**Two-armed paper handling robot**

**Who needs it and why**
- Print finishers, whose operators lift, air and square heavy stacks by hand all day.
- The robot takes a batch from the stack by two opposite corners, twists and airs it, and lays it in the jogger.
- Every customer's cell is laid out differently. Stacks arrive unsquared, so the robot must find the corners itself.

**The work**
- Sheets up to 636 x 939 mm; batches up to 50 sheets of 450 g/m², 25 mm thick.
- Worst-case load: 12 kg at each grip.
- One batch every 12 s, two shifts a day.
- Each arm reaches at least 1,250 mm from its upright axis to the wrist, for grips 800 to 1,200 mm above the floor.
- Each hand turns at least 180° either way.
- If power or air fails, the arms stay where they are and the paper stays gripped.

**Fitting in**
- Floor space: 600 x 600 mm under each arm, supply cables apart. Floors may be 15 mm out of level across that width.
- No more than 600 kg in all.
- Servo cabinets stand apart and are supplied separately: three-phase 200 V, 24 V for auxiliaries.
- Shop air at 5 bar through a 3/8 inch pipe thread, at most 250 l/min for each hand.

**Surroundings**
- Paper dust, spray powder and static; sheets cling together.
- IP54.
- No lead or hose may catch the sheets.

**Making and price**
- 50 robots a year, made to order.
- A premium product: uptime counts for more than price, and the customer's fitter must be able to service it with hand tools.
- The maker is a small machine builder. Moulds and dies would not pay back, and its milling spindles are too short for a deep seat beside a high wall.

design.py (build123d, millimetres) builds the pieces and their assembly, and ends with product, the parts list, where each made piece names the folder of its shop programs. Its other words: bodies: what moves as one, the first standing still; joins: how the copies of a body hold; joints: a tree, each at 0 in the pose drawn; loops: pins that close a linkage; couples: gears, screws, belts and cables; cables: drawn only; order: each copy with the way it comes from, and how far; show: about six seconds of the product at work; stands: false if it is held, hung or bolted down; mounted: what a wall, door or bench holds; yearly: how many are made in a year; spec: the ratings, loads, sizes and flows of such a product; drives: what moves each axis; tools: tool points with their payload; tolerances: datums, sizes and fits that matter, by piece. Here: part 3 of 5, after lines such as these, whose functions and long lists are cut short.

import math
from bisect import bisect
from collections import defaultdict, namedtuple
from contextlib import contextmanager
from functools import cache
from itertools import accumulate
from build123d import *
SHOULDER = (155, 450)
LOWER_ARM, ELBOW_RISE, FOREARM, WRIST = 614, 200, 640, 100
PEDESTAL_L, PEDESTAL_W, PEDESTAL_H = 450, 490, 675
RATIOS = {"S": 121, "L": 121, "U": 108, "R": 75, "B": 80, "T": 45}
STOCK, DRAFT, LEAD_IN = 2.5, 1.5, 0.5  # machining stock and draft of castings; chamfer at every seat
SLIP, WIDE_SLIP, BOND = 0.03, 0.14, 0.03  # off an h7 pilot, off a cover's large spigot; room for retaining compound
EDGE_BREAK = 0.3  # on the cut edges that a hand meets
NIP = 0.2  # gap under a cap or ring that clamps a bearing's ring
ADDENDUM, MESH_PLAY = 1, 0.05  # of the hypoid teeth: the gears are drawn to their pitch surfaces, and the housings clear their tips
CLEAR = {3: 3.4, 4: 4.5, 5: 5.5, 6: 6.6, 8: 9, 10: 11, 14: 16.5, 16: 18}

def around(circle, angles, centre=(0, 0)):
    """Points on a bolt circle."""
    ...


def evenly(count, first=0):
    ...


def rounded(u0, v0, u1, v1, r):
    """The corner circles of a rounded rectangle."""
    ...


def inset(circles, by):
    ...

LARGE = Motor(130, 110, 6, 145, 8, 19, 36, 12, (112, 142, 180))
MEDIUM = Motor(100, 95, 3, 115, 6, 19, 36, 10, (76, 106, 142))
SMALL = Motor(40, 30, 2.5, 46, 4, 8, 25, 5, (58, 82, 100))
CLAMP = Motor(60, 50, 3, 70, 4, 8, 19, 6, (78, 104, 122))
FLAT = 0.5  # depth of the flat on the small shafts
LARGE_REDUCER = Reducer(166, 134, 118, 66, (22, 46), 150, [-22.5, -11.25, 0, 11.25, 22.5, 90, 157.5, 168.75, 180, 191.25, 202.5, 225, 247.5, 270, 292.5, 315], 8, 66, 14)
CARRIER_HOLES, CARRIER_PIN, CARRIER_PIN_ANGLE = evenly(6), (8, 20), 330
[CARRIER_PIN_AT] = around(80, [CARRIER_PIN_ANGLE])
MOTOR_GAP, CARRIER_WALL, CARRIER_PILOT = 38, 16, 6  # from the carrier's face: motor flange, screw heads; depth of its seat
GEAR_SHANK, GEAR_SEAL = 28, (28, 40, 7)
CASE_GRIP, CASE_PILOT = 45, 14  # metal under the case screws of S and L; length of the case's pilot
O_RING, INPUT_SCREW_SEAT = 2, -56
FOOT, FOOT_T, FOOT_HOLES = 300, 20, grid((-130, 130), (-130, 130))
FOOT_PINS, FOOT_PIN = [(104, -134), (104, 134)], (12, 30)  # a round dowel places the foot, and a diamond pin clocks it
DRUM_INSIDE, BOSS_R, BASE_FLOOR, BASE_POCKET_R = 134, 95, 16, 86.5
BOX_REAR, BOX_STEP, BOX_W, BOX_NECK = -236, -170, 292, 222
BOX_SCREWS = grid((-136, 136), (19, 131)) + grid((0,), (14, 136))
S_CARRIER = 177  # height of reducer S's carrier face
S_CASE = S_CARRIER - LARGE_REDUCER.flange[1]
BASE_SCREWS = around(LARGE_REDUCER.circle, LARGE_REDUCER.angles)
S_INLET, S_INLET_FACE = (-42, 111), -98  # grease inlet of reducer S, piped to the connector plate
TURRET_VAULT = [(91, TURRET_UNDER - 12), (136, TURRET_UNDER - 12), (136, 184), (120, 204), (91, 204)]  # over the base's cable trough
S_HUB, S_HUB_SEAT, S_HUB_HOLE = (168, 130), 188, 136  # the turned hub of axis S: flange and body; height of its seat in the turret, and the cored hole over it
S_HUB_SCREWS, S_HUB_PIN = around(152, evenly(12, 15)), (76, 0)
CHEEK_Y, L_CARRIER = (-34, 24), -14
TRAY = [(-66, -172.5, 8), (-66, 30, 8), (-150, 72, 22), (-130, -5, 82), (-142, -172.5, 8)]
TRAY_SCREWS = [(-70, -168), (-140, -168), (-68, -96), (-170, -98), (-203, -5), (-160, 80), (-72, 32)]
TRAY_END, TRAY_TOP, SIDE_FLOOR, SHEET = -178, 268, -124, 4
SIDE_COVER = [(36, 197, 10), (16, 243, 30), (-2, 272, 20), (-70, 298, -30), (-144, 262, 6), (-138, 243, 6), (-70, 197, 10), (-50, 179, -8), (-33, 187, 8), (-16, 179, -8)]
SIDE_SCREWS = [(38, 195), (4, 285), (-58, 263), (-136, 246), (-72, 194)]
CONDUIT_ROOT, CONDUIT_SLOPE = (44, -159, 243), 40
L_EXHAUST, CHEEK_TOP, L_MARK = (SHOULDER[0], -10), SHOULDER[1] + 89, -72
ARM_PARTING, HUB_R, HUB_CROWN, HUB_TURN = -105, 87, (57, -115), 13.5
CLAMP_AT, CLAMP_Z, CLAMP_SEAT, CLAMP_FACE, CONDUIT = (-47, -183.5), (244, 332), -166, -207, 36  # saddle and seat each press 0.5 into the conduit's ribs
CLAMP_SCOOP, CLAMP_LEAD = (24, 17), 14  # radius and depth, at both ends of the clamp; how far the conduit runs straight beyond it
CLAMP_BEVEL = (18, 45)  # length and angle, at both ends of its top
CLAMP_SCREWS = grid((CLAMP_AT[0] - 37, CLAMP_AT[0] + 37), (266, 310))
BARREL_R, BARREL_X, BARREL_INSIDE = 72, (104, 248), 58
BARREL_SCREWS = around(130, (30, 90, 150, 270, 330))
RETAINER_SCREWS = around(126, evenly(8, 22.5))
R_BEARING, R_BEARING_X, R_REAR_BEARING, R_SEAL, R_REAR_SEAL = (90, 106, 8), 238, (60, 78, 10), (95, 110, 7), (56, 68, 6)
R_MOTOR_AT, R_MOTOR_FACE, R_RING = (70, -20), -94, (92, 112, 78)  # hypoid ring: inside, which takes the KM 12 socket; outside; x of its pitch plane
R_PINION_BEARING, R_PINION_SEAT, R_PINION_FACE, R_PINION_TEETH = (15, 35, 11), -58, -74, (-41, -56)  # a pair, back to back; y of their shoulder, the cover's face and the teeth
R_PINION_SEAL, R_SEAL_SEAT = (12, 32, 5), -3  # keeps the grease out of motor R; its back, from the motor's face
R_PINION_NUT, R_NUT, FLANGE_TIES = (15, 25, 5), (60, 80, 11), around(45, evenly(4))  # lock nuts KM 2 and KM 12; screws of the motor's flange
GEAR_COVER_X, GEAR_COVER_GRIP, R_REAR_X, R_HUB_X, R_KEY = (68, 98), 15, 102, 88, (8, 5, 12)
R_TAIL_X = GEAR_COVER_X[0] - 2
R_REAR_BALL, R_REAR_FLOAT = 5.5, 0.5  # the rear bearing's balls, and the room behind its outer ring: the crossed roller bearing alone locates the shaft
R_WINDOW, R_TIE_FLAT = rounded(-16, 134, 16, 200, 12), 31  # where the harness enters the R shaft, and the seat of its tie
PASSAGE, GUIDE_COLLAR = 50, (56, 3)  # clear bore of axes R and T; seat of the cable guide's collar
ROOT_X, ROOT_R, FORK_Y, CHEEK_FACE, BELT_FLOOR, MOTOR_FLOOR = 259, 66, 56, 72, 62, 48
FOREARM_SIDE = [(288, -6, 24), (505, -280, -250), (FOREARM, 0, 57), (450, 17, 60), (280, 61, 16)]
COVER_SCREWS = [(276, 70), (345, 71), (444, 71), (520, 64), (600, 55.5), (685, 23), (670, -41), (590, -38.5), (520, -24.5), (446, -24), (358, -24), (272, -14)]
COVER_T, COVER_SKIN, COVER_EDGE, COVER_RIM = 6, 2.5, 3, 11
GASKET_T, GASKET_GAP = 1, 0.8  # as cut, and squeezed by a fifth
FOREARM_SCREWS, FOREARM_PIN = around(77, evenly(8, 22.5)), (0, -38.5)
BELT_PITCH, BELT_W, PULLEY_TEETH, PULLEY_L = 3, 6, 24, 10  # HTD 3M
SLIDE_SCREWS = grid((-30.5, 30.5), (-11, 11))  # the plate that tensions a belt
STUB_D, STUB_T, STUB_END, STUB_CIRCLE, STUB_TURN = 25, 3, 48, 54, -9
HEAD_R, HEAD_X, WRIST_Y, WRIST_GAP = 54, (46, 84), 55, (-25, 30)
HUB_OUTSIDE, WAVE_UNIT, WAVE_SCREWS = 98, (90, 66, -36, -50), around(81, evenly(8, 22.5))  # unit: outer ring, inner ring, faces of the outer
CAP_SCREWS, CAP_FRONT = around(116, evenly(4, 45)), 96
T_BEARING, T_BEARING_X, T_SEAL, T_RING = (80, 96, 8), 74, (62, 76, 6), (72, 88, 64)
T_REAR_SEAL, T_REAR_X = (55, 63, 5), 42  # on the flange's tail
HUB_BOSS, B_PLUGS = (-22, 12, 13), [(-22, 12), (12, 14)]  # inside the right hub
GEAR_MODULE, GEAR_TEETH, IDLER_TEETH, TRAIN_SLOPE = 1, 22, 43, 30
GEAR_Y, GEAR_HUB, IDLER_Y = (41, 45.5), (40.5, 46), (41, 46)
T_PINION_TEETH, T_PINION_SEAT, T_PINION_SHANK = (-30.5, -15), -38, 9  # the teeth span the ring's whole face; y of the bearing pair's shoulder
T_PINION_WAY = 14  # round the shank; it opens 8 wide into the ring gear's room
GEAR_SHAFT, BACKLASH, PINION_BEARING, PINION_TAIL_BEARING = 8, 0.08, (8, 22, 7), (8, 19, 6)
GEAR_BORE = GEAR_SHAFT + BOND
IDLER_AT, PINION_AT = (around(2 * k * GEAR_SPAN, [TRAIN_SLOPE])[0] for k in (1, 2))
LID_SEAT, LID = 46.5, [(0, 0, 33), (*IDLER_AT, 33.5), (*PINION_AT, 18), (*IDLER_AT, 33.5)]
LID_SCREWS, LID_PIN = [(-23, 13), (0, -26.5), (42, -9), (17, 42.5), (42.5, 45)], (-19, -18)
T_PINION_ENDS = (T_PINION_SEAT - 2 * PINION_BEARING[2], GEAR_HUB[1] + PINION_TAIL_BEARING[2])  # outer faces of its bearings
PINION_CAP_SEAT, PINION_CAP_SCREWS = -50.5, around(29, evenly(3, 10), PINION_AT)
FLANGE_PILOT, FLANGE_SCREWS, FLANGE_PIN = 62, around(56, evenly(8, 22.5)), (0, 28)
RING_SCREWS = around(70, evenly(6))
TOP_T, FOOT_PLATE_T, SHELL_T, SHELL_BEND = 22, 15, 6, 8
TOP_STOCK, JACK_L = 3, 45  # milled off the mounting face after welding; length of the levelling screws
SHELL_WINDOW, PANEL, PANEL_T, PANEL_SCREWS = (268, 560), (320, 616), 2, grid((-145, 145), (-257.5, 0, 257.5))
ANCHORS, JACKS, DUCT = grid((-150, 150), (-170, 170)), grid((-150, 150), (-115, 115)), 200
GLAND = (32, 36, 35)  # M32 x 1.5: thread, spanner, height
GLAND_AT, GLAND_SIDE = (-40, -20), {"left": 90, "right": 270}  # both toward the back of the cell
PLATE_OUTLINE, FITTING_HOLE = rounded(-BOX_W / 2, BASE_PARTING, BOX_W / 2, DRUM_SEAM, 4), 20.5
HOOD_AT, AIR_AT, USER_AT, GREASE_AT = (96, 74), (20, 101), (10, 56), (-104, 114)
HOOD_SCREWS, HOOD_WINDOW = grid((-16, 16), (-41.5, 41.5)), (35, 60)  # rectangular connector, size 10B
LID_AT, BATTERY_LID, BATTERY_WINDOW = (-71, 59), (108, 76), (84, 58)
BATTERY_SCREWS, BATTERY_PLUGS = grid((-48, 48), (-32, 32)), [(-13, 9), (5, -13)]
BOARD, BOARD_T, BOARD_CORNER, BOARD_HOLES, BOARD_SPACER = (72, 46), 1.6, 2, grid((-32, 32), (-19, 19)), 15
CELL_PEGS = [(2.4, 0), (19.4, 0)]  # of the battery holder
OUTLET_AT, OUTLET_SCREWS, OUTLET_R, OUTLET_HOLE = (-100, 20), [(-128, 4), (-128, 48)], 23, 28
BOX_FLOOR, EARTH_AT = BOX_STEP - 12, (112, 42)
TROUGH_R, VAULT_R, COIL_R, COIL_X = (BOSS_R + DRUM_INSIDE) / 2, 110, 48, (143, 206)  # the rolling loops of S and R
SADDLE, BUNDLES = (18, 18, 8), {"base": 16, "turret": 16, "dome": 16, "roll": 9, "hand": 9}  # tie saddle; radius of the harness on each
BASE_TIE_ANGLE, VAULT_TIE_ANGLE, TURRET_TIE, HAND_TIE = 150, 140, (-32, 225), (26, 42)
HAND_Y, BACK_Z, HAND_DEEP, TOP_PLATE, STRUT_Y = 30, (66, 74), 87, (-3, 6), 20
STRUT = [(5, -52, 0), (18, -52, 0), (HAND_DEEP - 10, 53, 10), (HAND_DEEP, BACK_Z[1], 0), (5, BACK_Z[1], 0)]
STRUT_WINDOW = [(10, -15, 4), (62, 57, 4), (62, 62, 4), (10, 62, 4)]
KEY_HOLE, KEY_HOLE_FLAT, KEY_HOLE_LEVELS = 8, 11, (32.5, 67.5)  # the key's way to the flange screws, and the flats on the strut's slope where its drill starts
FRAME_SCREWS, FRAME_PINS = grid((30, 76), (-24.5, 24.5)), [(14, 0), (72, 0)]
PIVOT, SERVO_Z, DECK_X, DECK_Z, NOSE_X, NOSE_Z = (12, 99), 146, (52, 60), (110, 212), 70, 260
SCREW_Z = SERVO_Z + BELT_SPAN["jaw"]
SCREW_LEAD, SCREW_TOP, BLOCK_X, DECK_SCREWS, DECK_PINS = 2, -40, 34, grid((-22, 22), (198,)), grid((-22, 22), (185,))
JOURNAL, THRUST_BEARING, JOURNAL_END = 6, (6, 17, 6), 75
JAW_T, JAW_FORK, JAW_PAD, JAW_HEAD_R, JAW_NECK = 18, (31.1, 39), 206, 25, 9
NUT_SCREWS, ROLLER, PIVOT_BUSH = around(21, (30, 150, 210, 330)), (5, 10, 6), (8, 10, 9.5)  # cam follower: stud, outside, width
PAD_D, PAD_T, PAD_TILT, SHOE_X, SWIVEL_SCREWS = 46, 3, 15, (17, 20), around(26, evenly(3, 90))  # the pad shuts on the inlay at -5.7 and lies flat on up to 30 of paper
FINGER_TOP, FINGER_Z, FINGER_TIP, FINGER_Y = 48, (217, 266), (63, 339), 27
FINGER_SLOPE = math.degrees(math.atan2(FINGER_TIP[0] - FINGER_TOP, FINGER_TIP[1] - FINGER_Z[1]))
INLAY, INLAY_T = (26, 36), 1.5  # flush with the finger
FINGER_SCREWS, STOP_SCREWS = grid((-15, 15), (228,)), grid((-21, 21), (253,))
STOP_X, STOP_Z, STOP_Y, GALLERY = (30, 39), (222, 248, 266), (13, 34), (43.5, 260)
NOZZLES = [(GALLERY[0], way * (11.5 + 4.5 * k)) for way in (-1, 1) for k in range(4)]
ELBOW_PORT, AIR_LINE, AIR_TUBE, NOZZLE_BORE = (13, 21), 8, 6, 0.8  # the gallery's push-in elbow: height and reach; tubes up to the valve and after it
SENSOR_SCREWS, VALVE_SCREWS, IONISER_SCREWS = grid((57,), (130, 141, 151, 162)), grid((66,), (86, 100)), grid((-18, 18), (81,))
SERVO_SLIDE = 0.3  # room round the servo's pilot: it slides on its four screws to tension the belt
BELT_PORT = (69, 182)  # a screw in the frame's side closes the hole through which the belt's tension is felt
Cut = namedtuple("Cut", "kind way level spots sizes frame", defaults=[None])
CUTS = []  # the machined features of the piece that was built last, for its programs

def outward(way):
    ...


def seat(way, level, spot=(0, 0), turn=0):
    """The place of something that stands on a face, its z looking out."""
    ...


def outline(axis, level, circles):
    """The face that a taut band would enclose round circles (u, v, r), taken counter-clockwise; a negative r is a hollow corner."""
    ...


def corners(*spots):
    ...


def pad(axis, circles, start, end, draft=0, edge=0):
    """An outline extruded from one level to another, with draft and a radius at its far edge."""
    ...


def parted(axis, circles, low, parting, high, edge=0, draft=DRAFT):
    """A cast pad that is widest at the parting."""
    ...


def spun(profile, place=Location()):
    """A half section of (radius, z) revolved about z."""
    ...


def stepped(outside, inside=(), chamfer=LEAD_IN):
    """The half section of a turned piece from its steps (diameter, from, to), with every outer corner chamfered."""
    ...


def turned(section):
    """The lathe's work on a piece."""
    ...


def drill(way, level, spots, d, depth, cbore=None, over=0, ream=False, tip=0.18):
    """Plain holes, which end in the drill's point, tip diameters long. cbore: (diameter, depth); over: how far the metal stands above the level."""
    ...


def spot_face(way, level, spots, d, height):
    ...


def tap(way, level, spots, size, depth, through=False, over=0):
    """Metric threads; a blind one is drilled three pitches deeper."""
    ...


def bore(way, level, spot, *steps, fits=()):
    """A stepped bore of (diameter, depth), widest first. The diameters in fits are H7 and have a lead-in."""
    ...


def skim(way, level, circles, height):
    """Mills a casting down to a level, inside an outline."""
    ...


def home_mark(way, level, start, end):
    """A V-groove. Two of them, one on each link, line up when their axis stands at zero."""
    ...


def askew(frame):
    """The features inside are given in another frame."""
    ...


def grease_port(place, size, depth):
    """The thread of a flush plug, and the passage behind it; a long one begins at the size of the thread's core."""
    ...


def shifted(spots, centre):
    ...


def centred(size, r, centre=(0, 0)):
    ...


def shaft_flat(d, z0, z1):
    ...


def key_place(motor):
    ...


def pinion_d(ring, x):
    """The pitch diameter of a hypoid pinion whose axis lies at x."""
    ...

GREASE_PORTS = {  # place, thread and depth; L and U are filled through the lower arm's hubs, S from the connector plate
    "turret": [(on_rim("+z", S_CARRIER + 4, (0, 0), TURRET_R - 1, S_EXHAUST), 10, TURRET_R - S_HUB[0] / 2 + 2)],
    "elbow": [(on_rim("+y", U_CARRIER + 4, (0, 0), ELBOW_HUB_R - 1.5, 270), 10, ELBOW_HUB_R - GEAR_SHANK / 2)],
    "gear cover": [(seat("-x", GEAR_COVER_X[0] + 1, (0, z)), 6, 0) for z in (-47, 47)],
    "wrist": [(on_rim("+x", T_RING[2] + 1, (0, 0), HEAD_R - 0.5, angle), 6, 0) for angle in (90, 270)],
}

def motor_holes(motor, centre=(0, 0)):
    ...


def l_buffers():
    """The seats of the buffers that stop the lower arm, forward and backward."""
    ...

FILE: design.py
@cache
def wrist_skin():
    rear, front = HEAD_X[0], HEAD_X[1] + STOCK
    with BuildPart() as skin:
        add(pad("x", [(0, 0, HEAD_R)], front, rear, edge=7))
        add([pad("x", [(y * 0.7, z * 0.7, 14), (y, z, 7)], front, front - 22, edge=3) for y, z in CAP_SCREWS])
        add(pad("y", [(0, 0, HUB_OUTSIDE / 2)], -WRIST_Y - STOCK, WRIST_GAP[0], edge=6))
        add(parted("y", [(8, 0, 38), (56, -22, 20), (56, 22, 20)], -51, -38, WRIST_GAP[0] - 2, 5, draft=0))
        add(pad("y", [(0, 0, 33), (58, -12, 20), (*PINION_AT, 19), (*IDLER_AT, 34)], LID_SEAT + STOCK, WRIST_GAP[1], edge=4))
        add(pad("x", [(0, 0, T_REAR_SEAL[1] / 2 + 5.5)], rear + 6, T_REAR_X - 2, edge=2))
        add(pad("y", [(*PINION_AT, 19.5)], PINION_CAP_SEAT - STOCK, T_PINION_SEAT + 5, edge=4))
        add(pad("y", [(*PINION_AT, 14)], T_PINION_SEAT, T_PINION_TEETH[1] + 8, edge=4))
        add(pad("y", [HUB_BOSS], WRIST_GAP[0] - 2, WRIST_GAP[0] + 2, edge=1.5))
    return skin.part


def wrist_rooms():
    """The bores of axes T and B, as cast."""
    return [spun([(0, T_REAR_X - 8), (25, T_REAR_X - 8), (25, T_RING[2] + 1), (42, T_RING[2] + 1), (42, HEAD_X[1] + 40), (0, HEAD_X[1] + 40)], seat("+x", 0)),
            pad("y", [(0, 0, WAVE_UNIT[0] / 2 - 1.5)], -WRIST_Y - 16, WAVE_UNIT[2] - STOCK, 1, 3)]


def make_wrist_housing():
    front, beside_hub = HEAD_X[1], around(HUB_OUTSIDE + 11.6, (12, 48))
    with BuildPart() as wrist:
        add(wrist_skin())
        add(wrist_rooms(), mode=Mode.SUBTRACT)
        skim("+x", front, [(0, 0, HEAD_R + 24)], STOCK)
        tail, seal_d, seal_w = T_REAR_SEAL
        bore("+x", front, (0, 0), (T_BEARING[1], front - T_BEARING_X), (T_RING[1] + 2, front - T_RING[2] + 2 * ADDENDUM), (seal_d + 3, front - T_REAR_X - seal_w - 0.5),
             (seal_d, front - T_REAR_X), (tail + 1.5, front - T_REAR_X + 8), fits=[T_BEARING[1], seal_d])
        tap("+x", front, CAP_SCREWS, 5, 11)
        skim("-y", -WRIST_Y, [(0, 0, HUB_OUTSIDE / 2 + 10)], STOCK)
        bore("-y", -WRIST_Y, (0, 0), (WAVE_UNIT[0] + 1, WRIST_Y + WAVE_UNIT[2]), (70, WRIST_Y + WAVE_UNIT[2] + 4), fits=[70])
        tap("-y", WAVE_UNIT[2], WAVE_SCREWS, 3, 7)
        tap("-y", WAVE_UNIT[2] + 4, B_PLUGS, 6, 10, through=True)
        skim("-y", PINION_CAP_SEAT, [(*beside_hub[0], 6), (72, 18, 6), (72, 50, 6), (44, 50, 6), (*beside_hub[1], 6), (0, 0, 0.3 - HUB_OUTSIDE / 2)], WRIST_Y + PINION_CAP_SEAT)
        floor, tips = LID_SEAT - GEAR_HUB[0], math.ceil(pinion_d(T_RING, PINION_AT[0]) + 3 * ADDENDUM)
        bore("-y", PINION_CAP_SEAT, PINION_AT, (PINION_BEARING[1], T_PINION_SEAT - PINION_CAP_SEAT), (tips, T_PINION_TEETH[1] + 3 - PINION_CAP_SEAT), fits=[PINION_BEARING[1]])
        drill("-y", T_PINION_TEETH[1] + 3, [PINION_AT], T_PINION_WAY, GEAR_HUB[0] - T_PINION_TEETH[1] - 2)
        tap("-y", PINION_CAP_SEAT, PINION_CAP_SCREWS, 3, 7)
        skim("+y", LID_SEAT, [(-5, 0, 45), (*IDLER_AT, 35), (*PINION_AT, 21), (30, 20, 42)], 9)
        bore("+y", LID_SEAT, IDLER_AT, (GEAR_MODULE * IDLER_TEETH + 4, floor))
        bore("+y", LID_SEAT, (0, 0), (GEAR_MODULE * GEAR_TEETH + 4, floor + 2.5))
        bore("+y", LID_SEAT, PINION_AT, (GEAR_MODULE * GEAR_TEETH + 4, floor + 0.5))
        drill("+y", LID_SEAT - floor, [IDLER_AT], 6, 8.2, ream=True)
        tap("+y", LID_SEAT, LID_SCREWS, 3, 7)
        drill("+y", LID_SEAT, [LID_PIN], 4, 6, ream=True)
        for port in GREASE_PORTS["wrist"]:
            grease_port(*port)
        home_mark("-y", -WRIST_Y, (0, WAVE_UNIT[0] / 2), (0, HUB_OUTSIDE / 2 + 1))
    return wrist.part


# ---- Pedestal
def pedestal_outline():
    return centred((PEDESTAL_L, PEDESTAL_W), SHELL_BEND + SHELL_T)


def make_top_plate():
    with BuildPart() as plate:
        add(pad("z", pedestal_outline(), -TOP_T, 0))
        chamfer(plate.edges().group_by(Axis.Z)[-1], EDGE_BREAK)
        tap("+z", 0, FOOT_HOLES, 16, TOP_T, through=True)
        drill("+z", 0, FOOT_PINS, 12, TOP_T + 1, ream=True)
    return plate.part


def make_foot_plate():
    with BuildPart() as plate:
        add(pad("z", pedestal_outline(), 0, FOOT_PLATE_T))
        Cylinder(DUCT / 2, 3 * FOOT_PLATE_T, mode=Mode.SUBTRACT)
        drill("+z", FOOT_PLATE_T, ANCHORS, CLEAR[16], FOOT_PLATE_T + 1)
        tap("+z", FOOT_PLATE_T, JACKS, 16, FOOT_PLATE_T, through=True)
    return plate.part


def make_pedestal_shell():
    """A U of plate, one half of the column; the origin is the middle of the pedestal."""
    half_h = PEDESTAL_H / 2
    with BuildPart() as shell:
        add(pad("z", pedestal_outline(), FOOT_PLATE_T - half_h, half_h - TOP_T))
        add(pad("z", inset(pedestal_outline(), SHELL_T), -half_h, half_h), mode=Mode.SUBTRACT)
        split(bisect_by=Plane.YZ)
        add([pad(axis, centred(SHELL_WINDOW, 20), -PEDESTAL_W, PEDESTAL_W) for axis in "xy"], mode=Mode.SUBTRACT)
        tap("+x", PEDESTAL_L / 2, PANEL_SCREWS, 5, SHELL_T, through=True)
        for way, level in (("+y", PEDESTAL_W / 2), ("-y", -PEDESTAL_W / 2)):
            tap(way, level, [(x, z) for x, z in PANEL_SCREWS if x > 0], 5, SHELL_T, through=True)
    return shell.part


def flat_piece(circles, thickness, holes=(), windows=(), taps=(), drilled=(), edge=0):
    """A laser-cut piece on z = 0. holes, taps and drilled holes: (size, places); edge: a chamfer round its upper face."""
    with BuildPart() as piece:
        with BuildSketch():
            add(outline("z", 0, circles))
            for window in windows:
                add(outline("z", 0, window), mode=Mode.SUBTRACT)
            for d, spots in holes:
                with Locations(*spots):
                    Circle(d / 2, mode=Mode.SUBTRACT)
        extrude(amount=thickness, dir=(0, 0, 1))
        if edge:
            chamfer(piece.faces().sort_by(Axis.Z)[-1].outer_wire().edges(), edge)
        for size, spots in taps:
            tap("+z", thickness, spots, size, thickness, through=True)
        for size, spots in drilled:
            drill("+z", thickness, spots, size, thickness + 1)
    return piece.part


def make_panel():
    return flat_piece(centred(PANEL, 5), PANEL_T, [(CLEAR[5], PANEL_SCREWS)], edge=EDGE_BREAK)


def make_cable_panel():
    return flat_piece(centred(PANEL, 5), PANEL_T, [(CLEAR[5], PANEL_SCREWS), (GLAND[0] + 0.4, [GLAND_AT])], edge=EDGE_BREAK)


# ---- Covers of base and turret
def make_connector_plate():
    return flat_piece(PLATE_OUTLINE, SHEET, [(CLEAR[5], BOX_SCREWS), (FITTING_HOLE, [AIR_AT, USER_AT, GREASE_AT])], [centred(HOOD_WINDOW, 5, HOOD_AT), centred(BATTERY_WINDOW, 5, LID_AT)],
                      [(4, shifted(HOOD_SCREWS, HOOD_AT) + shifted(BATTERY_SCREWS, LID_AT))])


def make_battery_cover():
    return flat_piece(centred(BATTERY_LID, 5), SHEET, [(CLEAR[4], BATTERY_SCREWS), (FITTING_HOLE, BATTERY_PLUGS)], drilled=[(4.2, BOARD_HOLES)])


def make_encoder_board():
    return flat_piece(centred(BOARD, BOARD_CORNER), BOARD_T, [(3.2, BOARD_HOLES), (3.2, CELL_PEGS)])


def make_tray_cover():
    return flat_piece(inset(TRAY, STOCK), SHEET, [(CLEAR[5], TRAY_SCREWS), (OUTLET_HOLE, [OUTLET_AT])], taps=[(4, OUTLET_SCREWS)])


def make_side_cover():
    return flat_piece(SIDE_COVER, SHEET, [(CLEAR[5], SIDE_SCREWS)])


def clamp_bevels():
    """The faces that slope down to the clamp's ends, z looking out."""
    length, angle = CLAMP_BEVEL
    return [Pos(CLAMP_AT[0], CLAMP_FACE, end - way * length) * Rot(90 - way * angle, 0, 0) for end, way in zip(CLAMP_Z, (-1, 1))]


def make_conduit_clamp():
    """A saddle round the conduit, in the lower arm's coordinates."""
    x, y = CLAMP_AT
    saddle = CLAMP_SEAT - y
    with BuildPart() as clamp:
        add(pad("z", [(x - 44, CLAMP_SEAT, 0), (x - 40, CLAMP_SEAT - 17, 4), (x - 24, CLAMP_FACE + 5, 5), (x + 24, CLAMP_FACE + 5, 5), (x + 40, CLAMP_SEAT - 17, 4), (x + 44, CLAMP_SEAT, 0)], *CLAMP_Z))
        add(pad("z", [(x, y, saddle), (x, y + CONDUIT, saddle)], *CLAMP_Z), mode=Mode.SUBTRACT)
        drill("-y", CLAMP_SEAT - 16, CLAMP_SCREWS, CLEAR[5], 17, cbore=(10, 0), over=25)
        for end, way in zip(CLAMP_Z, (-1, 1)):
            skim("-y", y + 8, [(x, end + way * (CLAMP_SCOOP[0] - CLAMP_SCOOP[1]), CLAMP_SCOOP[0])], y + 8 - CLAMP_FACE)
        for place in clamp_bevels():
            with askew(place):
                skim("+z", 0, centred((110, 80), 10), 14)
    return clamp.part


# ---- Axis R; turned pieces lie along z, which is the elbow housing's x
def make_r_shaft():
    """The hollow shaft that carries the forearm; the cables are tied to it and enter by its window. A nut clamps ring gear and rear bearing against its shoulder."""
    end, shoulder, nut = ROOT_X + 2, R_REAR_X + R_REAR_BEARING[2], R_HUB_X - R_NUT[2]
    with BuildPart() as shaft:
        turned(stepped([(R_REAR_SEAL[0], R_TAIL_X, nut), (R_REAR_BEARING[0], nut, shoulder), (66, shoulder, R_BEARING_X + NIP),
                        (R_BEARING[0], R_BEARING_X + NIP, R_BEARING_X + R_BEARING[2]), (R_SEAL[0] - SLIP, R_BEARING_X + R_BEARING[2], end)], [(PASSAGE, R_TAIL_X, end - GUIDE_COLLAR[1]), (GUIDE_COLLAR[0], end - GUIDE_COLLAR[1], end)]))
        groove(R_NUT[0] - 3, R_HUB_X - 2, R_HUB_X + 1)
        CUTS.append(Cut("thread", "+z", 0, [], dict(d=R_NUT[0], pitch=2, ends=(nut, R_HUB_X - 0.5))))
        skim("+x", R_REAR_BEARING[0] / 2 - 2.5, [(0, R_HUB_X + 1.5 + along, R_KEY[0] / 2) for along in (0, R_KEY[2])], 3)
        skim("-x", -15, R_WINDOW, 19)
        skim("+y", R_TIE_FLAT, centred((50, SADDLE[1] + 6), 6, (0, COIL_X[0])), 3)
        tap("+y", R_TIE_FLAT, [(0, COIL_X[0])], 5, 7, through=True)
        drill("+z", end, FOREARM_SCREWS, CLEAR[6], end - R_BEARING_X)
        drill("+z", end, [FOREARM_PIN], 5, 9, ream=True)
    return shaft.part


def groove(d, z0, z1):
    CUTS.append(Cut("groove", "+z", 0, [], dict(d=d, ends=(z0, z1))))
    add(spun([(d / 2, z0), (d, z0), (d, z1), (d / 2, z1)]), mode=Mode.SUBTRACT)


def make_r_clamp_ring():
    with BuildPart() as ring:
        turned(stepped([(95, R_BEARING_X - 6, R_BEARING_X)], [(67, R_BEARING_X - 6, R_BEARING_X)]))
        drill("+z", R_BEARING_X, FOREARM_SCREWS, CLEAR[6], 7)
    return ring.part


def make_r_retainer():
    face, front = R_BEARING_X + R_BEARING[2], ROOT_X - 2
    with BuildPart() as ring:
        turned(stepped([(R_BEARING[1] - WIDE_SLIP, face, BARREL_X[1] + NIP), (2 * BARREL_R, BARREL_X[1] + NIP, front)], [(R_BEARING[1] - 5, face, front - R_SEAL[2]), (R_SEAL[1], front - R_SEAL[2], front)]))
        drill("+z", front, RETAINER_SCREWS, CLEAR[5], 10, cbore=(10, 5.5))
    return ring.part


def make_r_carrier():
    """The shaft's rear bearing floats in it; it parts the gear's grease from the cables."""
    pilot, rear, front, shoulder = 2 * BARREL_INSIDE - WIDE_SLIP, GEAR_COVER_X[1], BARREL_X[0], R_REAR_X - R_REAR_FLOAT
    with BuildPart() as ring:
        turned(stepped([(pilot, rear - 3, rear), (2 * BARREL_R, rear, front), (pilot, front, front + 9)], [(R_REAR_BEARING[1] - 5, rear - 3, shoulder), (R_REAR_BEARING[1], shoulder, front + 9)]))
        drill("+z", front, BARREL_SCREWS, CLEAR[5], 7)
    return ring.part


def make_r_motor_flange():
    """Presses the outer rings of the R pinion's bearings, which centre it, and carries the pinion's seal and the motor; in the motor's coordinates."""
    _, outside, width = R_PINION_BEARING
    face, rings = R_MOTOR_FACE - R_PINION_FACE + NIP, R_MOTOR_FACE - R_PINION_SEAT + 2 * width
    with BuildPart() as flange:
        turned(stepped([(56, face, 0)], [(outside + SLIP, face, rings), (R_PINION_SEAL[1], rings, R_SEAL_SEAT), (SMALL.pilot, R_SEAL_SEAT, 0)]))
        drill("+z", 0, FLANGE_TIES, CLEAR[4], 1 - face, cbore=(8, 5))
        tap("+z", 0, motor_holes(SMALL), SMALL.screw, 8)
    return flange.part


def make_cable_guide():
    """Lines the R shaft from its window on; the forearm traps its collar."""
    start, collar, end = 205, ROOT_X + 2 - GUIDE_COLLAR[1], ROOT_X + 1.9
    with BuildPart() as guide:
        turned(stepped([(PASSAGE - 0.2, start, collar), (GUIDE_COLLAR[0] - 0.3, collar, end)], [(PASSAGE - 5, start, end)], 0.8))
    return guide.part


# ---- Forearm and wrist
def make_forearm_cover(way):
    """way: -1 on the right, 1 on the left."""
    inner = CHEEK_FACE + GASKET_GAP
    outer = inner + COVER_T
    with BuildPart() as cover:
        add(pad("y", FOREARM_SIDE, way * inner, way * outer, edge=COVER_EDGE))
        add(pad("y", inset(FOREARM_SIDE, COVER_RIM), way * inner, way * (outer - COVER_SKIN)), mode=Mode.SUBTRACT)
        drill("+y" if way > 0 else "-y", way * outer, COVER_SCREWS, CLEAR[4], COVER_T + 0.1, cbore=(8.5, COVER_SKIN))
    return cover.part


def make_right_cover():
    return make_forearm_cover(-1)


def make_left_cover():
    return make_forearm_cover(1)


def make_cover_gasket():
    return flat_piece(FOREARM_SIDE, GASKET_T, [(CLEAR[4], COVER_SCREWS)], [inset(FOREARM_SIDE, COVER_RIM)])


def make_motor_slide():
    """Its slots let the motor draw the belt tight."""
    return flat_piece(centred((76, 41), 6), SHEET, [(SMALL.pilot + 0.3, [(0, 0)])], [[(x - 1.5, z, CLEAR[4] / 2), (x + 1.5, z, CLEAR[4] / 2)] for x, z in SLIDE_SCREWS], [(SMALL.screw, motor_holes(SMALL))])


def make_stub():
    """The wrist's trunnion, which also holds an input shaft; z is the distance from the forearm's middle."""
    top = BELT_FLOOR + STUB_T
    with BuildPart() as stub:
        turned(stepped([(STUB_D - 0.01, STUB_END, BELT_FLOOR), (64, BELT_FLOOR, top)], [(16, STUB_END, STUB_END + 6), (13.5, STUB_END + 6, top - 5), (16, top - 5, top)]))
        drill("+z", top, around(STUB_CIRCLE, evenly(6)), CLEAR[4], STUB_T + 1)
    return stub.part


def make_input_shaft():
    inner, outer = GEAR_HUB[0] - 2, BELT_FLOOR + STUB_T + PULLEY_L
    with BuildPart() as shaft:
        turned(stepped([(GEAR_SHAFT, inner, GEAR_HUB[1]), (10.4, GEAR_HUB[1], STUB_END + 1), (8, STUB_END + 1, outer)], chamfer=0.3))
        skim("+x", GEAR_SHAFT / 2 - FLAT, corners((-9, inner - 9), (9, inner - 9), (9, GEAR_HUB[1]), (-9, GEAR_HUB[1])), 1)
        skim("+x", 4 - FLAT, corners((-9, outer - PULLEY_L + 0.5), (9, outer - PULLEY_L + 0.5), (9, outer + 9), (-9, outer + 9)), 1)
    return shaft.part


def tooth_gaps(teeth):
    """Cuts involute teeth of 20 degrees, one of them on +x."""
    pitch_r = GEAR_MODULE * teeth / 2
    base, root, tip = pitch_r * math.cos(math.radians(20)), pitch_r - 1.25 * GEAR_MODULE, pitch_r + GEAR_MODULE + 0.2
    involute = lambda r: math.tan(a := math.acos(min(base / r, 1))) - a
    half = lambda r: (math.pi * GEAR_MODULE / 2 + BACKLASH) / (2 * pitch_r) - involute(pitch_r) + involute(r)
    flank = lambda r, way: (r * math.cos(half(r)), way * r * math.sin(half(r)))
    start = max(base, root + 0.1)
    with BuildSketch(Plane.XY.offset(GEAR_Y[0] - 1)) as gap:
        with BuildLine():
            for way in (-1, 1):
                Line(flank(root, way), flank(start, way))
                ThreePointArc(*[flank(r, way) for r in (start, (start + tip) / 2, tip)])
            for r in (root, tip):
                Line(flank(r, -1), flank(r, 1))
        make_face()
    with PolarLocations(0, teeth, 180 / teeth):
        add(Solid.extrude(gap.sketch.face(), (0, 0, GEAR_Y[1] - GEAR_Y[0] + 2)), mode=Mode.SUBTRACT)


def make_spur_gear():
    """Bonded onto its shaft, whose flat drives it."""
    with BuildPart() as gear:
        turned(stepped([(11, GEAR_HUB[0], GEAR_Y[0]), (GEAR_MODULE * (GEAR_TEETH + 2), *GEAR_Y), (11, GEAR_Y[1], GEAR_HUB[1])], [(GEAR_SHAFT - 1.1, *GEAR_HUB)], 0))
        add(pad("z", [(0, 0, GEAR_BORE / 2)], 0, LID_SEAT) - shaft_flat(GEAR_BORE, 0, LID_SEAT), mode=Mode.SUBTRACT)
        tooth_gaps(GEAR_TEETH)
    return gear.part


def make_idler():
    with BuildPart() as gear:
        turned(stepped([(GEAR_MODULE * (IDLER_TEETH + 2), *IDLER_Y)], [(13 + BOND, *IDLER_Y)], 0))
        tooth_gaps(IDLER_TEETH)
    return gear.part


def make_gear_lid():
    """Closes the gears of T, and holds the support bearing of B and the pinion's tail bearing, whose outer ring floats."""
    with BuildPart() as lid:
        add(pad("y", LID, LID_SEAT, WRIST_Y))
        bore("+y", WRIST_Y, (0, 0), (37 + BOND, 7), (33, WRIST_Y - LID_SEAT + 0.5), fits=[37 + BOND])
        drill("+y", WRIST_Y, LID_SCREWS, CLEAR[3], 9, cbore=(6, 3.5))
        outside, deep = PINION_TAIL_BEARING[1], T_PINION_ENDS[1] - LID_SEAT
        bore("-y", LID_SEAT, PINION_AT, (outside, deep + 0.4), (14, deep + 1.8), fits=[outside])
        drill("-y", LID_SEAT, [IDLER_AT], 6, 9, ream=True)
        drill("-y", LID_SEAT, [LID_PIN], 4, 6, ream=True)
    return lid.part


def make_pinion_cap():
    """Presses the outer rings of the T pinion's pair onto their shoulder; the outer one centres it."""
    face, outside = PINION_CAP_SEAT - NIP, PINION_BEARING[1] + SLIP
    with BuildPart() as cap:
        add(pad("y", [circle for spot in PINION_CAP_SCREWS for circle in ((*spot, 4.2), (*PINION_AT, 14))], face, -WRIST_Y))
        bore("+y", face, PINION_AT, (outside, face - T_PINION_ENDS[0]), (16, face - T_PINION_ENDS[0] + 1.8), fits=[outside])
        drill("-y", -WRIST_Y, PINION_CAP_SCREWS, CLEAR[3], 5, cbore=(6, 1.8))
    return cap.part


def make_wrist_cap():
    face = T_BEARING_X + T_BEARING[2]
    with BuildPart() as cap:
        add(pad("x", [circle for spot in CAP_SCREWS for circle in ((*spot, 7), (0, 0, HEAD_R))], HEAD_X[1] + NIP, CAP_FRONT))
        add(pad("x", [(0, 0, (T_BEARING[1] - WIDE_SLIP) / 2)], face, HEAD_X[1] + NIP))
        bore("-x", face, (0, 0), (90, 4))
        bore("+x", CAP_FRONT, (0, 0), (T_SEAL[1], T_SEAL[2]), (T_SEAL[0] + 4, 11), fits=[T_SEAL[1]])
        drill("+x", CAP_FRONT, CAP_SCREWS, CLEAR[5], 13, cbore=(10, 5.5))
        home_mark("+x", CAP_FRONT, (-T_SEAL[1] / 2 - 3, 0), (-HEAD_R - 2, 0))
    return cap.part


def make_flange():
    """The hollow tool flange; z is the wrist's x."""
    collar = T_BEARING_X + T_BEARING[2]
    with BuildPart() as flange:
        turned(stepped([(T_REAR_SEAL[0] - SLIP, T_REAR_X - 1, T_BEARING_X + NIP), (T_BEARING[0], T_BEARING_X + NIP, collar), (85, collar, collar + 3), (FLANGE_PILOT - SLIP, collar + 3, WRIST)], [(PASSAGE, T_REAR_X - 1, WRIST)]))
        tap("+z", WRIST, FLANGE_SCREWS, 4, 8)
        drill("+z", WRIST, [FLANGE_PIN], 4, 6, ream=True)
        drill("+z", collar + 3, RING_SCREWS, CLEAR[3], 12, cbore=(6, 3.2))
        home_mark("+z", WRIST, (-PASSAGE / 2, 0), (-FLANGE_PILOT / 2, 0))
    return flange.part


# ---- Hand
def make_hand_bracket():
    with BuildPart() as bracket:
        add(pad("x", [(-STRUT_Y, STRUT[0][1], 0), (STRUT_Y, STRUT[0][1], 0), (0, 0, 38), (HAND_Y, BACK_Z[1], 0), (-HAND_Y, BACK_Z[1], 0), (0, 0, 38)], *TOP_PLATE))
        add(pad("y", STRUT, -STRUT_Y, STRUT_Y))
        add(pad("y", STRUT_WINDOW, -STRUT_Y, STRUT_Y), mode=Mode.SUBTRACT)
        add(pad("y", [(TOP_PLATE[1], BACK_Z[1], 0), (TOP_PLATE[1], 55, 0), (10, 62, -4), (HAND_DEEP, BACK_Z[0], 0), (HAND_DEEP, BACK_Z[1], 0)], -HAND_Y, HAND_Y))
        bore("-x", TOP_PLATE[0], (0, 0), (FLANGE_PILOT, -TOP_PLATE[0]), (44, TOP_PLATE[1] - TOP_PLATE[0] + 0.5), fits=[FLANGE_PILOT])
        drill("-x", 0, [FLANGE_PIN], 4, 7, ream=True)
        drill("-x", 0, FLANGE_SCREWS, CLEAR[4], TOP_PLATE[1] + 0.5)
        home_mark("-x", TOP_PLATE[0], (-FLANGE_PILOT / 2, 0), (-39, 0))
        tap("-x", TOP_PLATE[0], [HAND_TIE], 5, TOP_PLATE[1] - TOP_PLATE[0], through=True)
        for level, side in zip(KEY_HOLE_LEVELS, (-1, 1)):
            spot_face("+x", level, [(y, z) for y, z in FLANGE_SCREWS if abs(y) < STRUT_Y and z * side > 0], KEY_HOLE_FLAT, 8)
        spot_face("+x", TOP_PLATE[1], FLANGE_SCREWS, KEY_HOLE, 72)
        drill("+z", BACK_Z[1], FRAME_SCREWS, CLEAR[5], 9)
        drill("+z", BACK_Z[1], FRAME_PINS[:1], 5, 9, ream=True)
    return bracket.part


def clamp_screws():
    """Of the jaw's servo: the rear two, which go on into the frame, and the front two, which hold it on its deck."""
    spots = motor_holes(CLAMP, (0, SERVO_Z))
    return spots[2:], spots[:2]

def make_hand_frame():
    """Back wall with the jaw's pivot, belt case, and the finger's seat."""
    back, floor = BACK_Z[1], HAND_DEEP - 4
    with BuildPart() as frame:
        add(pad("y", [(TOP_PLATE[0], back, 0), (floor, back, 0), (floor - 6, NOSE_Z - 6, 6), (NOSE_X, NOSE_Z, 0), (NOSE_X - 4, DECK_Z[1] + 4, -4), (DECK_X[1], DECK_Z[1], 0), (DECK_X[1] - 5, 93, -5),
                      (29, 93, -5), (*PIVOT, 11.5), (TOP_PLATE[0], 92, 0)], -HAND_Y, HAND_Y))
        skim("-x", JOURNAL_END + 2, [(0, SERVO_Z, 16), (0, SCREW_Z, 16)], JOURNAL_END + 2 - DECK_X[1])
        tap("-x", DECK_X[1], clamp_screws()[0] + DECK_SCREWS, 4, 13)
        drill("-x", DECK_X[1], DECK_PINS, 4, 6, ream=True)
        tap("-x", TOP_PLATE[0], IONISER_SCREWS, 3, 7)
        drill("+x", floor, FINGER_SCREWS, CLEAR[5], 14, cbore=(10, 5))
        drill("+x", floor, STOP_SCREWS, CLEAR[4], 14, cbore=(8, 5))
        drill("+y", HAND_Y, [PIVOT], PIVOT_BUSH[1], 2 * HAND_Y + 1, ream=True)
        tap("+y", HAND_Y, VALVE_SCREWS, 3, 9)
        tap("-y", -HAND_Y, [BELT_PORT], 5, HAND_Y - 16, through=True)
        tap("-z", back, FRAME_SCREWS, 5, 10)
        drill("-z", back, FRAME_PINS[:1], 5, 7, ream=True)
    return frame.part


def make_servo_deck():
    """Carries the ball screw's bearings and the servo, which slides on it to tension the belt, and closes the belt case."""
    with BuildPart() as deck:
        add(pad("x", rounded(-HAND_Y, DECK_Z[0], HAND_Y, DECK_Z[1], 6), *DECK_X))
        add(pad("x", [(0, SCREW_Z, 14)], BLOCK_X, DECK_X[0]))
        bore("-x", DECK_X[0], (0, SERVO_Z), (CLAMP.pilot + 2 * SERVO_SLIDE, DECK_X[1] - DECK_X[0] + 0.5))
        drill("-x", DECK_X[0], clamp_screws()[0] + DECK_SCREWS, CLEAR[4], 9)
        tap("-x", DECK_X[0], clamp_screws()[1], 4, 8, through=True)
        drill("-x", DECK_X[0], DECK_PINS, 4, 9, ream=True)
        for way, level in (("-x", BLOCK_X), ("+x", DECK_X[1])):
            bore(way, level, (0, SCREW_Z), THRUST_BEARING[1:], (14, 13.5), fits=[THRUST_BEARING[1]])
        tap("+y", HAND_Y, SENSOR_SCREWS, 3, 12, through=True)
    return deck.part


def make_jaw():
    """A fork round the servo; the origin is its pivot."""
    inner, outer = JAW_FORK
    reach = SCREW_Z - PIVOT[1]
    side = [(outer, -JAW_T / 2, 0), (outer - 10, reach + 19, 10), (JAW_NECK + 10, reach + 55, -10), (JAW_NECK + 6, JAW_PAD - 28, -6)]
    with BuildPart() as jaw:
        add(pad("x", side + [(0, JAW_PAD, JAW_HEAD_R)] + [(-y, z, r) for y, z, r in side[::-1]], -JAW_T / 2, JAW_T / 2))
        add(pad("y", [(0, 0, JAW_T / 2), (JAW_T / 2, 240, 0), (-JAW_T / 2, 240, 0)], -outer, outer), mode=Mode.INTERSECT)
        add(pad("x", rounded(-inner, -30, inner, reach + 17, 5), -JAW_T, JAW_T), mode=Mode.SUBTRACT)
        for way, sign in (("+y", 1), ("-y", -1)):
            skim(way, sign * (inner - 0.5), centred((ROLLER[1] + 0.06, 17), 3, (0, reach + 2)), outer - inner + 0.5)
        drill("+y", outer, [(0, 0)], 8, 2 * outer + 1, ream=True)
        bore("-x", -JAW_T / 2, (0, JAW_PAD), (16, JAW_T / 2 + 2.5), (14, JAW_T + 0.5), fits=[16])
        bore("+x", JAW_T / 2, (0, JAW_PAD), (18, 4.5))
        tap("-x", -JAW_T / 2, shifted(SWIVEL_SCREWS, (0, JAW_PAD)), 3, 7)
    return jaw.part


def make_nut_carrier():
    """Its z is the ball screw's axis; the jaw's two cam followers stand in its ends."""
    half = JAW_FORK[0] - 0.4
    with BuildPart() as carrier:
        add(pad("z", centred((2 * half, 20), 2), -7, 7))
        bore("-z", -7, (0, 0), (14, 14.5), fits=[14])
        tap("-z", -7, NUT_SCREWS, 3, 8)
        for way, level in (("+x", half), ("-x", -half)):
            tap(way, level, [(0, 0)], ROLLER[0], 9)
    return carrier.part


def make_pad_shoe():
    """z is the jaw's x, from the swivel's centre."""
    with BuildPart() as shoe:
        turned([(3.7, -3.9), (3.995, -3.6), (3.995, 4), (5, 4), (5, 12.5), (PAD_D / 2 - 1, SHOE_X[0]), (PAD_D / 2, SHOE_X[0] + 1), (PAD_D / 2, SHOE_X[1]), (0, SHOE_X[1]), (0, -3.9)])
        tap("-z", -3.9, [(0, 0)], 5, 10)
    return shoe.part


def make_swivel_cap():
    top = -JAW_T / 2
    with BuildPart() as cap:
        turned(stepped([(36, top - 2, top), (16 - SLIP, top, -2.5)], [(13.5, top - 2, -2.5)], 0.3))
        drill("-z", top - 2, SWIVEL_SCREWS, CLEAR[3], 3)
    return cap.part


def make_pad():
    return flat_piece([(0, 0, PAD_D / 2)], PAD_T)


def inlay_place():
    """On the finger's slope, z looking out."""
    return Pos(FINGER_TOP, 0, FINGER_Z[1]) * Rot(0, FINGER_SLOPE, 0) * seat("-x", INLAY_T, (0, 6 + INLAY[1] / 2))


def make_inlay():
    return flat_piece(centred(INLAY, 6), INLAY_T)


def make_finger():
    """A wedge of 18 degrees with a round nose, which slides between the sheets."""
    root, heel = FINGER_Z
    with BuildPart() as finger:
        with BuildSketch(Plane.XZ):
            with BuildLine():
                Polyline((FINGER_TIP[0] + 1.2, FINGER_TIP[1]), FINGER_TIP, (FINGER_TOP, heel), (FINGER_TOP, root), (NOSE_X, root), (NOSE_X, heel + 14))
                TangentArc((NOSE_X, heel + 14), (FINGER_TIP[0] + 1.2, FINGER_TIP[1]), tangent=(0, 1))
            make_face()
        extrude(amount=FINGER_Y, both=True)
        add(pad("x", [(-FINGER_Y + 5, root + 5, 5), (FINGER_Y - 5, root + 5, 5), (FINGER_Y - 80, heel + 12, 80), (0, FINGER_TIP[1] - 16.2, 16), (80 - FINGER_Y, heel + 12, 80)], 0, 100), mode=Mode.INTERSECT)
        add(pad("z", centred(INLAY, 6), 0, 3).moved(inlay_place()), mode=Mode.SUBTRACT)
        tap("+x", NOSE_X, FINGER_SCREWS, 5, 10)
        drill("+x", NOSE_X, STOP_SCREWS, CLEAR[4], NOSE_X - FINGER_TOP + 1)
    return finger.part


def make_nozzle_block():
    """The paper's stop, with a gallery that feeds eight nozzles; the jaw dips between its wings."""
    (inner, outer), (rear, step, front) = STOP_Y, STOP_Z
    with BuildPart() as block:
        add(pad("y", corners((FINGER_TOP, rear), (FINGER_TOP, front), (STOP_X[0], front), (STOP_X[0], step), (STOP_X[1], step), (STOP_X[1], rear)), -outer, outer))
        add(pad("z", corners((0, -inner), (STOP_X[1], -inner), (STOP_X[1], inner), (0, inner)), rear - 1, front + 1), mode=Mode.SUBTRACT)
        tap("+x", FINGER_TOP, STOP_SCREWS, 4, 12)
        for way, level in (("+y", outer), ("-y", -outer)):
            drill(way, level, [GALLERY], 5, outer + 0.5)
            tap(way, level, [GALLERY], 6, 6, through=True)
        drill("+z", front, NOZZLES, 3, front - GALLERY[1], ream=True)
    return block.part


def make_nozzle():
    with BuildPart() as nozzle:
        turned([(1.3, -3), (1.48, -2.8), (1.48, 0), (2, 0), (2, 0.7), (1.7, 1), (NOZZLE_BORE / 2, 1), (NOZZLE_BORE / 2, -3)])
    return nozzle.part


# ---- Putting it together. Each step places its copies, gives them to their body and joins the order of assembly.
PLACES, BODIES = defaultdict(list), defaultdict(list)
ORDER, JOINS, JOINTS, COUPLES, LOOPS, DRIVES, TOOLS, CABLES, FLOWS = ([] for _ in range(9))
SCREW_NAMES = {"ISO4762": "Screw", "ISO7380": "Button screw", "ISO4026": "Set screw"}
# N m rated and peak, deg/s. Motor torque by ratio by 0.85 for the cycloidal stages and 0.65 for the hypoid ones; B and the jaw as wave unit and ball screw bear.
RATINGS = {"S": (275, 825, 260), "L": (495, 1237, 230), "U": (245, 612, 260), "R": (23, 69, 470), "B": (24, 51, 470), "T": (14, 42, 700), "jaw": (70, 120, 60)}


class Link(namedtuple("Link", "arm body frame")):
    """A frame on one body of one arm."""

    def __mul__(self, place):
        return self._replace(frame=self.frame * place)

    def on(self, way, level, spot=(0, 0), turn=0):
        return self * seat(way, level, spot, turn)

    def spot(self, *at):
        return list((self.frame * Pos(*at)).position)

    def way(self, *along):
        return list(Vector(self.spot(*(outward(along[0]) if len(along) == 1 else along))) - self.frame.position)

    def joint(self, name, way="+z", angle=0, span=None, kind="hinge", **more):
        """A new body, on a joint at this frame that stands at an angle."""
        name = f"{self.arm} {name}"
        span = {"range": [end - angle for end in span]} if span else {}
        JOINTS.append({"name": name, "type": kind, "on": self.body, "moves": name, "at": self.spot(0, 0, 0), "axis": self.way(way), **span, **more})
        return Link(self.arm, name, self.frame * Rot(*(outward(way) * angle)))


def step(copies, link, way, travel):
    return {"put": copies, "from": link.way(way), "travel": travel}


def put(*pieces, way="+z", travel=40):
    """One step. pieces: (name, link); they come from a direction of the first link, or are "wound" or "tied" in place."""
    copies = []
    for name, link in pieces:
        PLACES[name].append(link.frame)
        copies.append(f"{name}-{len(PLACES[name])}")
        BODIES[link.body].append(copies[-1])
    ORDER.append(step(copies, pieces[0][1], way, travel) if way[0] in "+-" else {"put": copies, "in_place": way})
    return copies


def fit(name, link, way="+z", travel=40, **joins):
    """One copy. joins: the kind of join, and the copy that it is made with."""
    [copy] = put((name, link), way=way, travel=travel)
    JOINS.extend([copy, other, kind] for kind, other in joins.items())
    return copy


def screw_on(link, way, level, spots, size, length, standard="ISO4762", travel=0):
    return put(*[(f"{SCREW_NAMES[standard]} M{size}x{length}", link.on(way, level, spot)) for spot in spots], travel=travel or length + 2)


def bearing(name, housing, shaft, place, way="+z", travel=20, seat=None):
    """Both rings; place is given in the frame of each. seat: what the outer ring is bonded into."""
    outer, _ = put((f"{name} outer ring", housing * place), (f"{name} inner ring", shaft * place), way=way, travel=travel)
    JOINS.extend([[outer, seat, "glue"]] if seat else [])


def saddle_on(wall):
    saddle = fit("Tie saddle", wall, travel=10)
    screw_on(wall, "+z", 2, [(0, 0)], 5, 8, "ISO7380", 16)
    return saddle


def tie_down(where, wall, saddle=None):
    """The harness's strain relief; it runs along the frame's x."""
    fit(f"{where.title()} tie", wall, "tied", tie=saddle or saddle_on(wall))


def plug_ports(link, where):
    for place, size, _ in GREASE_PORTS[where]:
        screw_on(link * place, "+z", 0, [(0, 0)], size, size, "ISO4026", size + 6)


@contextmanager
def aside(name, link, way, travel):
    """The steps inside are done on the bench, and the group goes in as one."""
    first, name = len(ORDER), f"{link.arm} {name} group"
    yield
    ORDER[first:] = [{"group": name, "steps": ORDER[first:]}, step([f"@{name}"], link, way, travel)]


def couple(follower, driver, between, **how):
    COUPLES.append({"follows": follower.body, "drive": driver.body, "between": between, **how})


def servo(name, flange, axis, rotor=None, **more):
    """A motor on its flange; gives the rotor's link."""
    rotor = rotor or flange.joint(f"{axis} rotor")
    parts = put(*[(f"{name} {part}", rotor if part == "rotor" else flange) for part in ("stator", "rotor", "brake", "encoder")], travel=50)
    DRIVES.append({"joint": f"{flange.arm} {axis}", "by": parts[:2], **dict(zip(("rated", "peak", "speed"), RATINGS[axis])), "brake": True, **more})
    return rotor, parts[1]


def reducer_in(name, reducer, case, carrier, way):
    with aside(f"{name} at {case.body}", case, way, 90):
        parts = put((f"{name} case", case), (f"{name} carrier", carrier))
        fit(f"{name} O-ring", case * Pos(0, 0, -reducer.flange[1] - CASE_PILOT / 2), "-z", 20)
    return parts


def pin_for(carrier, link):
    """The pilot centres a reducer's carrier and this pin clocks it. It is pressed into the bare link, so that no force goes through the reducer's bearings."""
    fit("Diamond pin", carrier * Pos(*CARRIER_PIN_AT) * Rot(0, 0, CARRIER_PIN_ANGLE), "-z", 30, press=link)


def main_drive(axis, joint, carrier, housing, name, reducer, parts, motor, turn):
    """Axes S, L and U from the motor's side: carrier screws, seal, and the motor with its input gear."""
    spots, washer = around(reducer.carrier_circle, CARRIER_HOLES), 2 * (axis == "U")  # the elbow is of aluminium
    if washer:
        put(*[("Washer M10", carrier * Pos(*spot, CARRIER_WALL)) for spot in spots], travel=25)
    screw_on(carrier, "+z", CARRIER_WALL + washer, spots, reducer.carrier_screw, 35 if washer else 30, travel=58)
    fit("Input seal", carrier * Pos(0, 0, CARRIER_WALL - 1 - GEAR_SEAL[2]), press=housing)
    flange = carrier * Pos(0, 0, MOTOR_GAP) * Rot(0, 0, turn)
    with aside(f"{axis} motor", flange, "+z", 110):
        rotor, _ = servo("Large motor" if motor is LARGE else "Medium motor", flange, axis)
        fit("Motor key", rotor * key_place(motor), "+x", 10)
        gear = fit(f"{name} input gear", rotor * Pos(0, 0, -MOTOR_GAP), "-z")
        screw_on(rotor, "-z", INPUT_SCREW_SEAT - MOTOR_GAP, [(0, 0)], 6, 70, travel=85)
    screw_on(flange, "+z", motor.flange, motor_holes(motor), motor.screw, 25 if motor is LARGE else 20)
    couple(rotor, joint, [gear, parts[axis != "L"]], ratio=(RATIOS[axis] - 1) * (1 if axis == "S" else -1), unit=True)  # the motor rides on the carrier


def nutted(name, wall, spot, thickness, nut=("Lock nut", 4)):
    """A fitting through a sheet whose outer face is the frame's z = 0."""
    fit(name, wall * Pos(*spot), travel=15)
    fit(nut[0], wall * Pos(*spot, -thickness - nut[1]), "-z", 10)


def build_pedestal(floor):
    foot = floor * Pos(0, 0, -PEDESTAL_H)
    plate = fit("Foot plate", foot)
    put(*[("Jack nut", foot * Pos(*spot, FOOT_PLATE_T)) for spot in JACKS], travel=10)
    screw_on(foot, "+z", JACK_L, JACKS, 16, JACK_L)
    shells = [fit("Pedestal shell", floor * Pos(0, 0, -PEDESTAL_H / 2) * Rot(0, 0, turn), "+x", 250, weld=plate) for turn in (0, 180)]
    top = fit("Top plate", floor)
    JOINS.extend([[*shells, "weld"], *([top, shell, "weld"] for shell in shells)])
    for turn, half in ((0, PEDESTAL_L / 2), (90, PEDESTAL_W / 2), (180, PEDESTAL_L / 2), (270, PEDESTAL_W / 2)):
        side = (floor * Rot(0, 0, turn)).on("+x", half, (0, -PEDESTAL_H / 2))
        if turn == GLAND_SIDE[floor.arm]:
            with aside("cable panel", side, "+z", 40):
                fit("Cable panel", side)
                nutted("Cable gland", side * Pos(0, 0, PANEL_T), GLAND_AT, PANEL_T, ("Gland nut", 7))
        else:
            fit("Panel", side)
        screw_on(side, "+z", PANEL_T, PANEL_SCREWS, 5, 8, "ISO7380")
    fit("Dowel {}x{}".format(*FOOT_PIN), floor * Pos(*FOOT_PINS[0], -FOOT_PIN[1] / 2), press=top)
    fit("Foot diamond pin", floor.on("-z", 0, FOOT_PINS[1], 90), "-z", glue=top)


def build_base(floor, turret):
    face, rear = Pos(0, 0, S_CARRIER), BOX_REAR - SHEET
    with aside("base", floor, "+z", 60):
        fit("Drum seal", floor, travel=10, glue=fit("Base", floor))
        parts = reducer_in("Large reducer", LARGE_REDUCER, floor * face, turret * face, "+z")
        screw_on(floor, "-z", S_CASE - CASE_GRIP, BASE_SCREWS, 8, 60, travel=150)
    put(*[("Washer M16", floor * Pos(*spot, FOOT_T - 1)) for spot in FOOT_HOLES], travel=10)
    screw_on(floor, "+z", FOOT_T + 2, FOOT_HOLES, 16, 45)
    tie_down("base", floor * Rot(0, 0, BASE_TIE_ANGLE) * seat("+z", BASE_FLOOR, (TROUGH_R, 0), 90))
    earth = floor.on("-x", BOX_FLOOR + 1, EARTH_AT, -90)
    fit("Toothed washer", earth, travel=10)
    fit("Earth terminal", earth * Pos(0, 0, 0.5), travel=10)
    screw_on(earth, "+z", 1.3, [(0, 0)], 4, 6)
    fit("Push-in stud", floor.on("-x", S_INLET_FACE, S_INLET), travel=10)
    with aside("connector plate", floor, "-x", 40):
        fit("Connector plate", floor.on("+x", rear))
        for name, spot in (("Air inlet", AIR_AT), ("User socket", USER_AT), ("Grease inlet", GREASE_AT)):
            nutted(name, floor.on("-x", rear, spot), (0, 0), SHEET)
        fit("Main socket", floor.on("-x", rear, HOOD_AT))
        screw_on(floor, "-x", rear - 4, shifted(HOOD_SCREWS, HOOD_AT), 4, 8)
    screw_on(floor, "-x", rear, BOX_SCREWS, 5, 12)
    lid = floor.on("+x", rear - SHEET, LID_AT)
    with aside("battery cover", floor, "-x", 50):
        cover = fit("Battery cover", lid)
        JOINS.extend([post, cover, "press"] for post in put(*[("Standoff", lid * Pos(*spot)) for spot in BOARD_HOLES], way="-z"))
        for spot in BATTERY_PLUGS:
            nutted("Blanking plug", lid.on("-z", 0, spot), (0, 0), SHEET)
        fit("Encoder board", lid * Pos(0, 0, BOARD_SPACER))
        screw_on(lid, "+z", BOARD_SPACER + BOARD_T, BOARD_HOLES, 3, 10)
    screw_on(lid, "-z", 0, BATTERY_SCREWS, 4, 8)
    fit("Main plug", floor.on("-x", rear, HOOD_AT))
    return parts


def build_turret(turret, lower_arm, reducer_s):
    carrier = turret.on("+y", L_CARRIER, SHOULDER)
    with aside("turret", turret, "+z", 60):
        housing = fit("Turret", turret)
        fit("Dowel {}x{}".format(*CARRIER_PIN), turret * Pos(*S_HUB_PIN, S_HUB_SEAT - CARRIER_PIN[1] / 2), "-z", 15, press=housing)
        pin_for(carrier, housing)
        with aside("turret hub", turret, "-z", 70):
            hub = fit("Turret hub", turret)
            pin_for(turret * Pos(0, 0, S_CARRIER), hub)
        screw_on(turret, "-z", S_CARRIER - CARRIER_PILOT, S_HUB_SCREWS, 8, 35, travel=50)
        tie_down("turret", turret * Rot(0, 0, VAULT_TIE_ANGLE) * seat("-z", TURRET_VAULT[-1][1], (VAULT_R, 0), 90))
        plug_ports(turret, "turret")
        fit("Grease plug", turret.on("+z", CHEEK_TOP, L_EXHAUST), travel=12)
        for place in l_buffers():
            fit("Bumper", turret * place, travel=12)
    main_drive("S", turret, turret * Pos(0, 0, S_CARRIER), hub, "Large reducer", LARGE_REDUCER, reducer_s, MEDIUM, 90)
    reducer_l = reducer_in("Large reducer", LARGE_REDUCER, lower_arm.on("+y", L_CARRIER, turn=180 - HUB_TURN), carrier, "-z")
    main_drive("L", lower_arm, carrier, housing, "Large reducer", LARGE_REDUCER, reducer_l, LARGE, 180)
    fit("Tray cover", turret.on("+z", TRAY_TOP), travel=10)
    screw_on(turret, "+z", TRAY_TOP + SHEET, TRAY_SCREWS, 5, 12)
    fit("Cable outlet", turret, travel=10)
    screw_on(turret, "+z", TRAY_TOP + SHEET + 4, OUTLET_SCREWS, 4, 8)
    tie_down("turret", turret.on("-y", SIDE_FLOOR, TURRET_TIE))
    fit("Conduit grommet", turret * Pos(*CONDUIT_ROOT) * Rot(0, 90 - CONDUIT_SLOPE, 0), "-y", 45, glue=housing)
    fit("Side cover", turret.on("-y", TRAY_END), travel=10)
    screw_on(turret, "-y", TRAY_END - SHEET, SIDE_SCREWS, 5, 12)
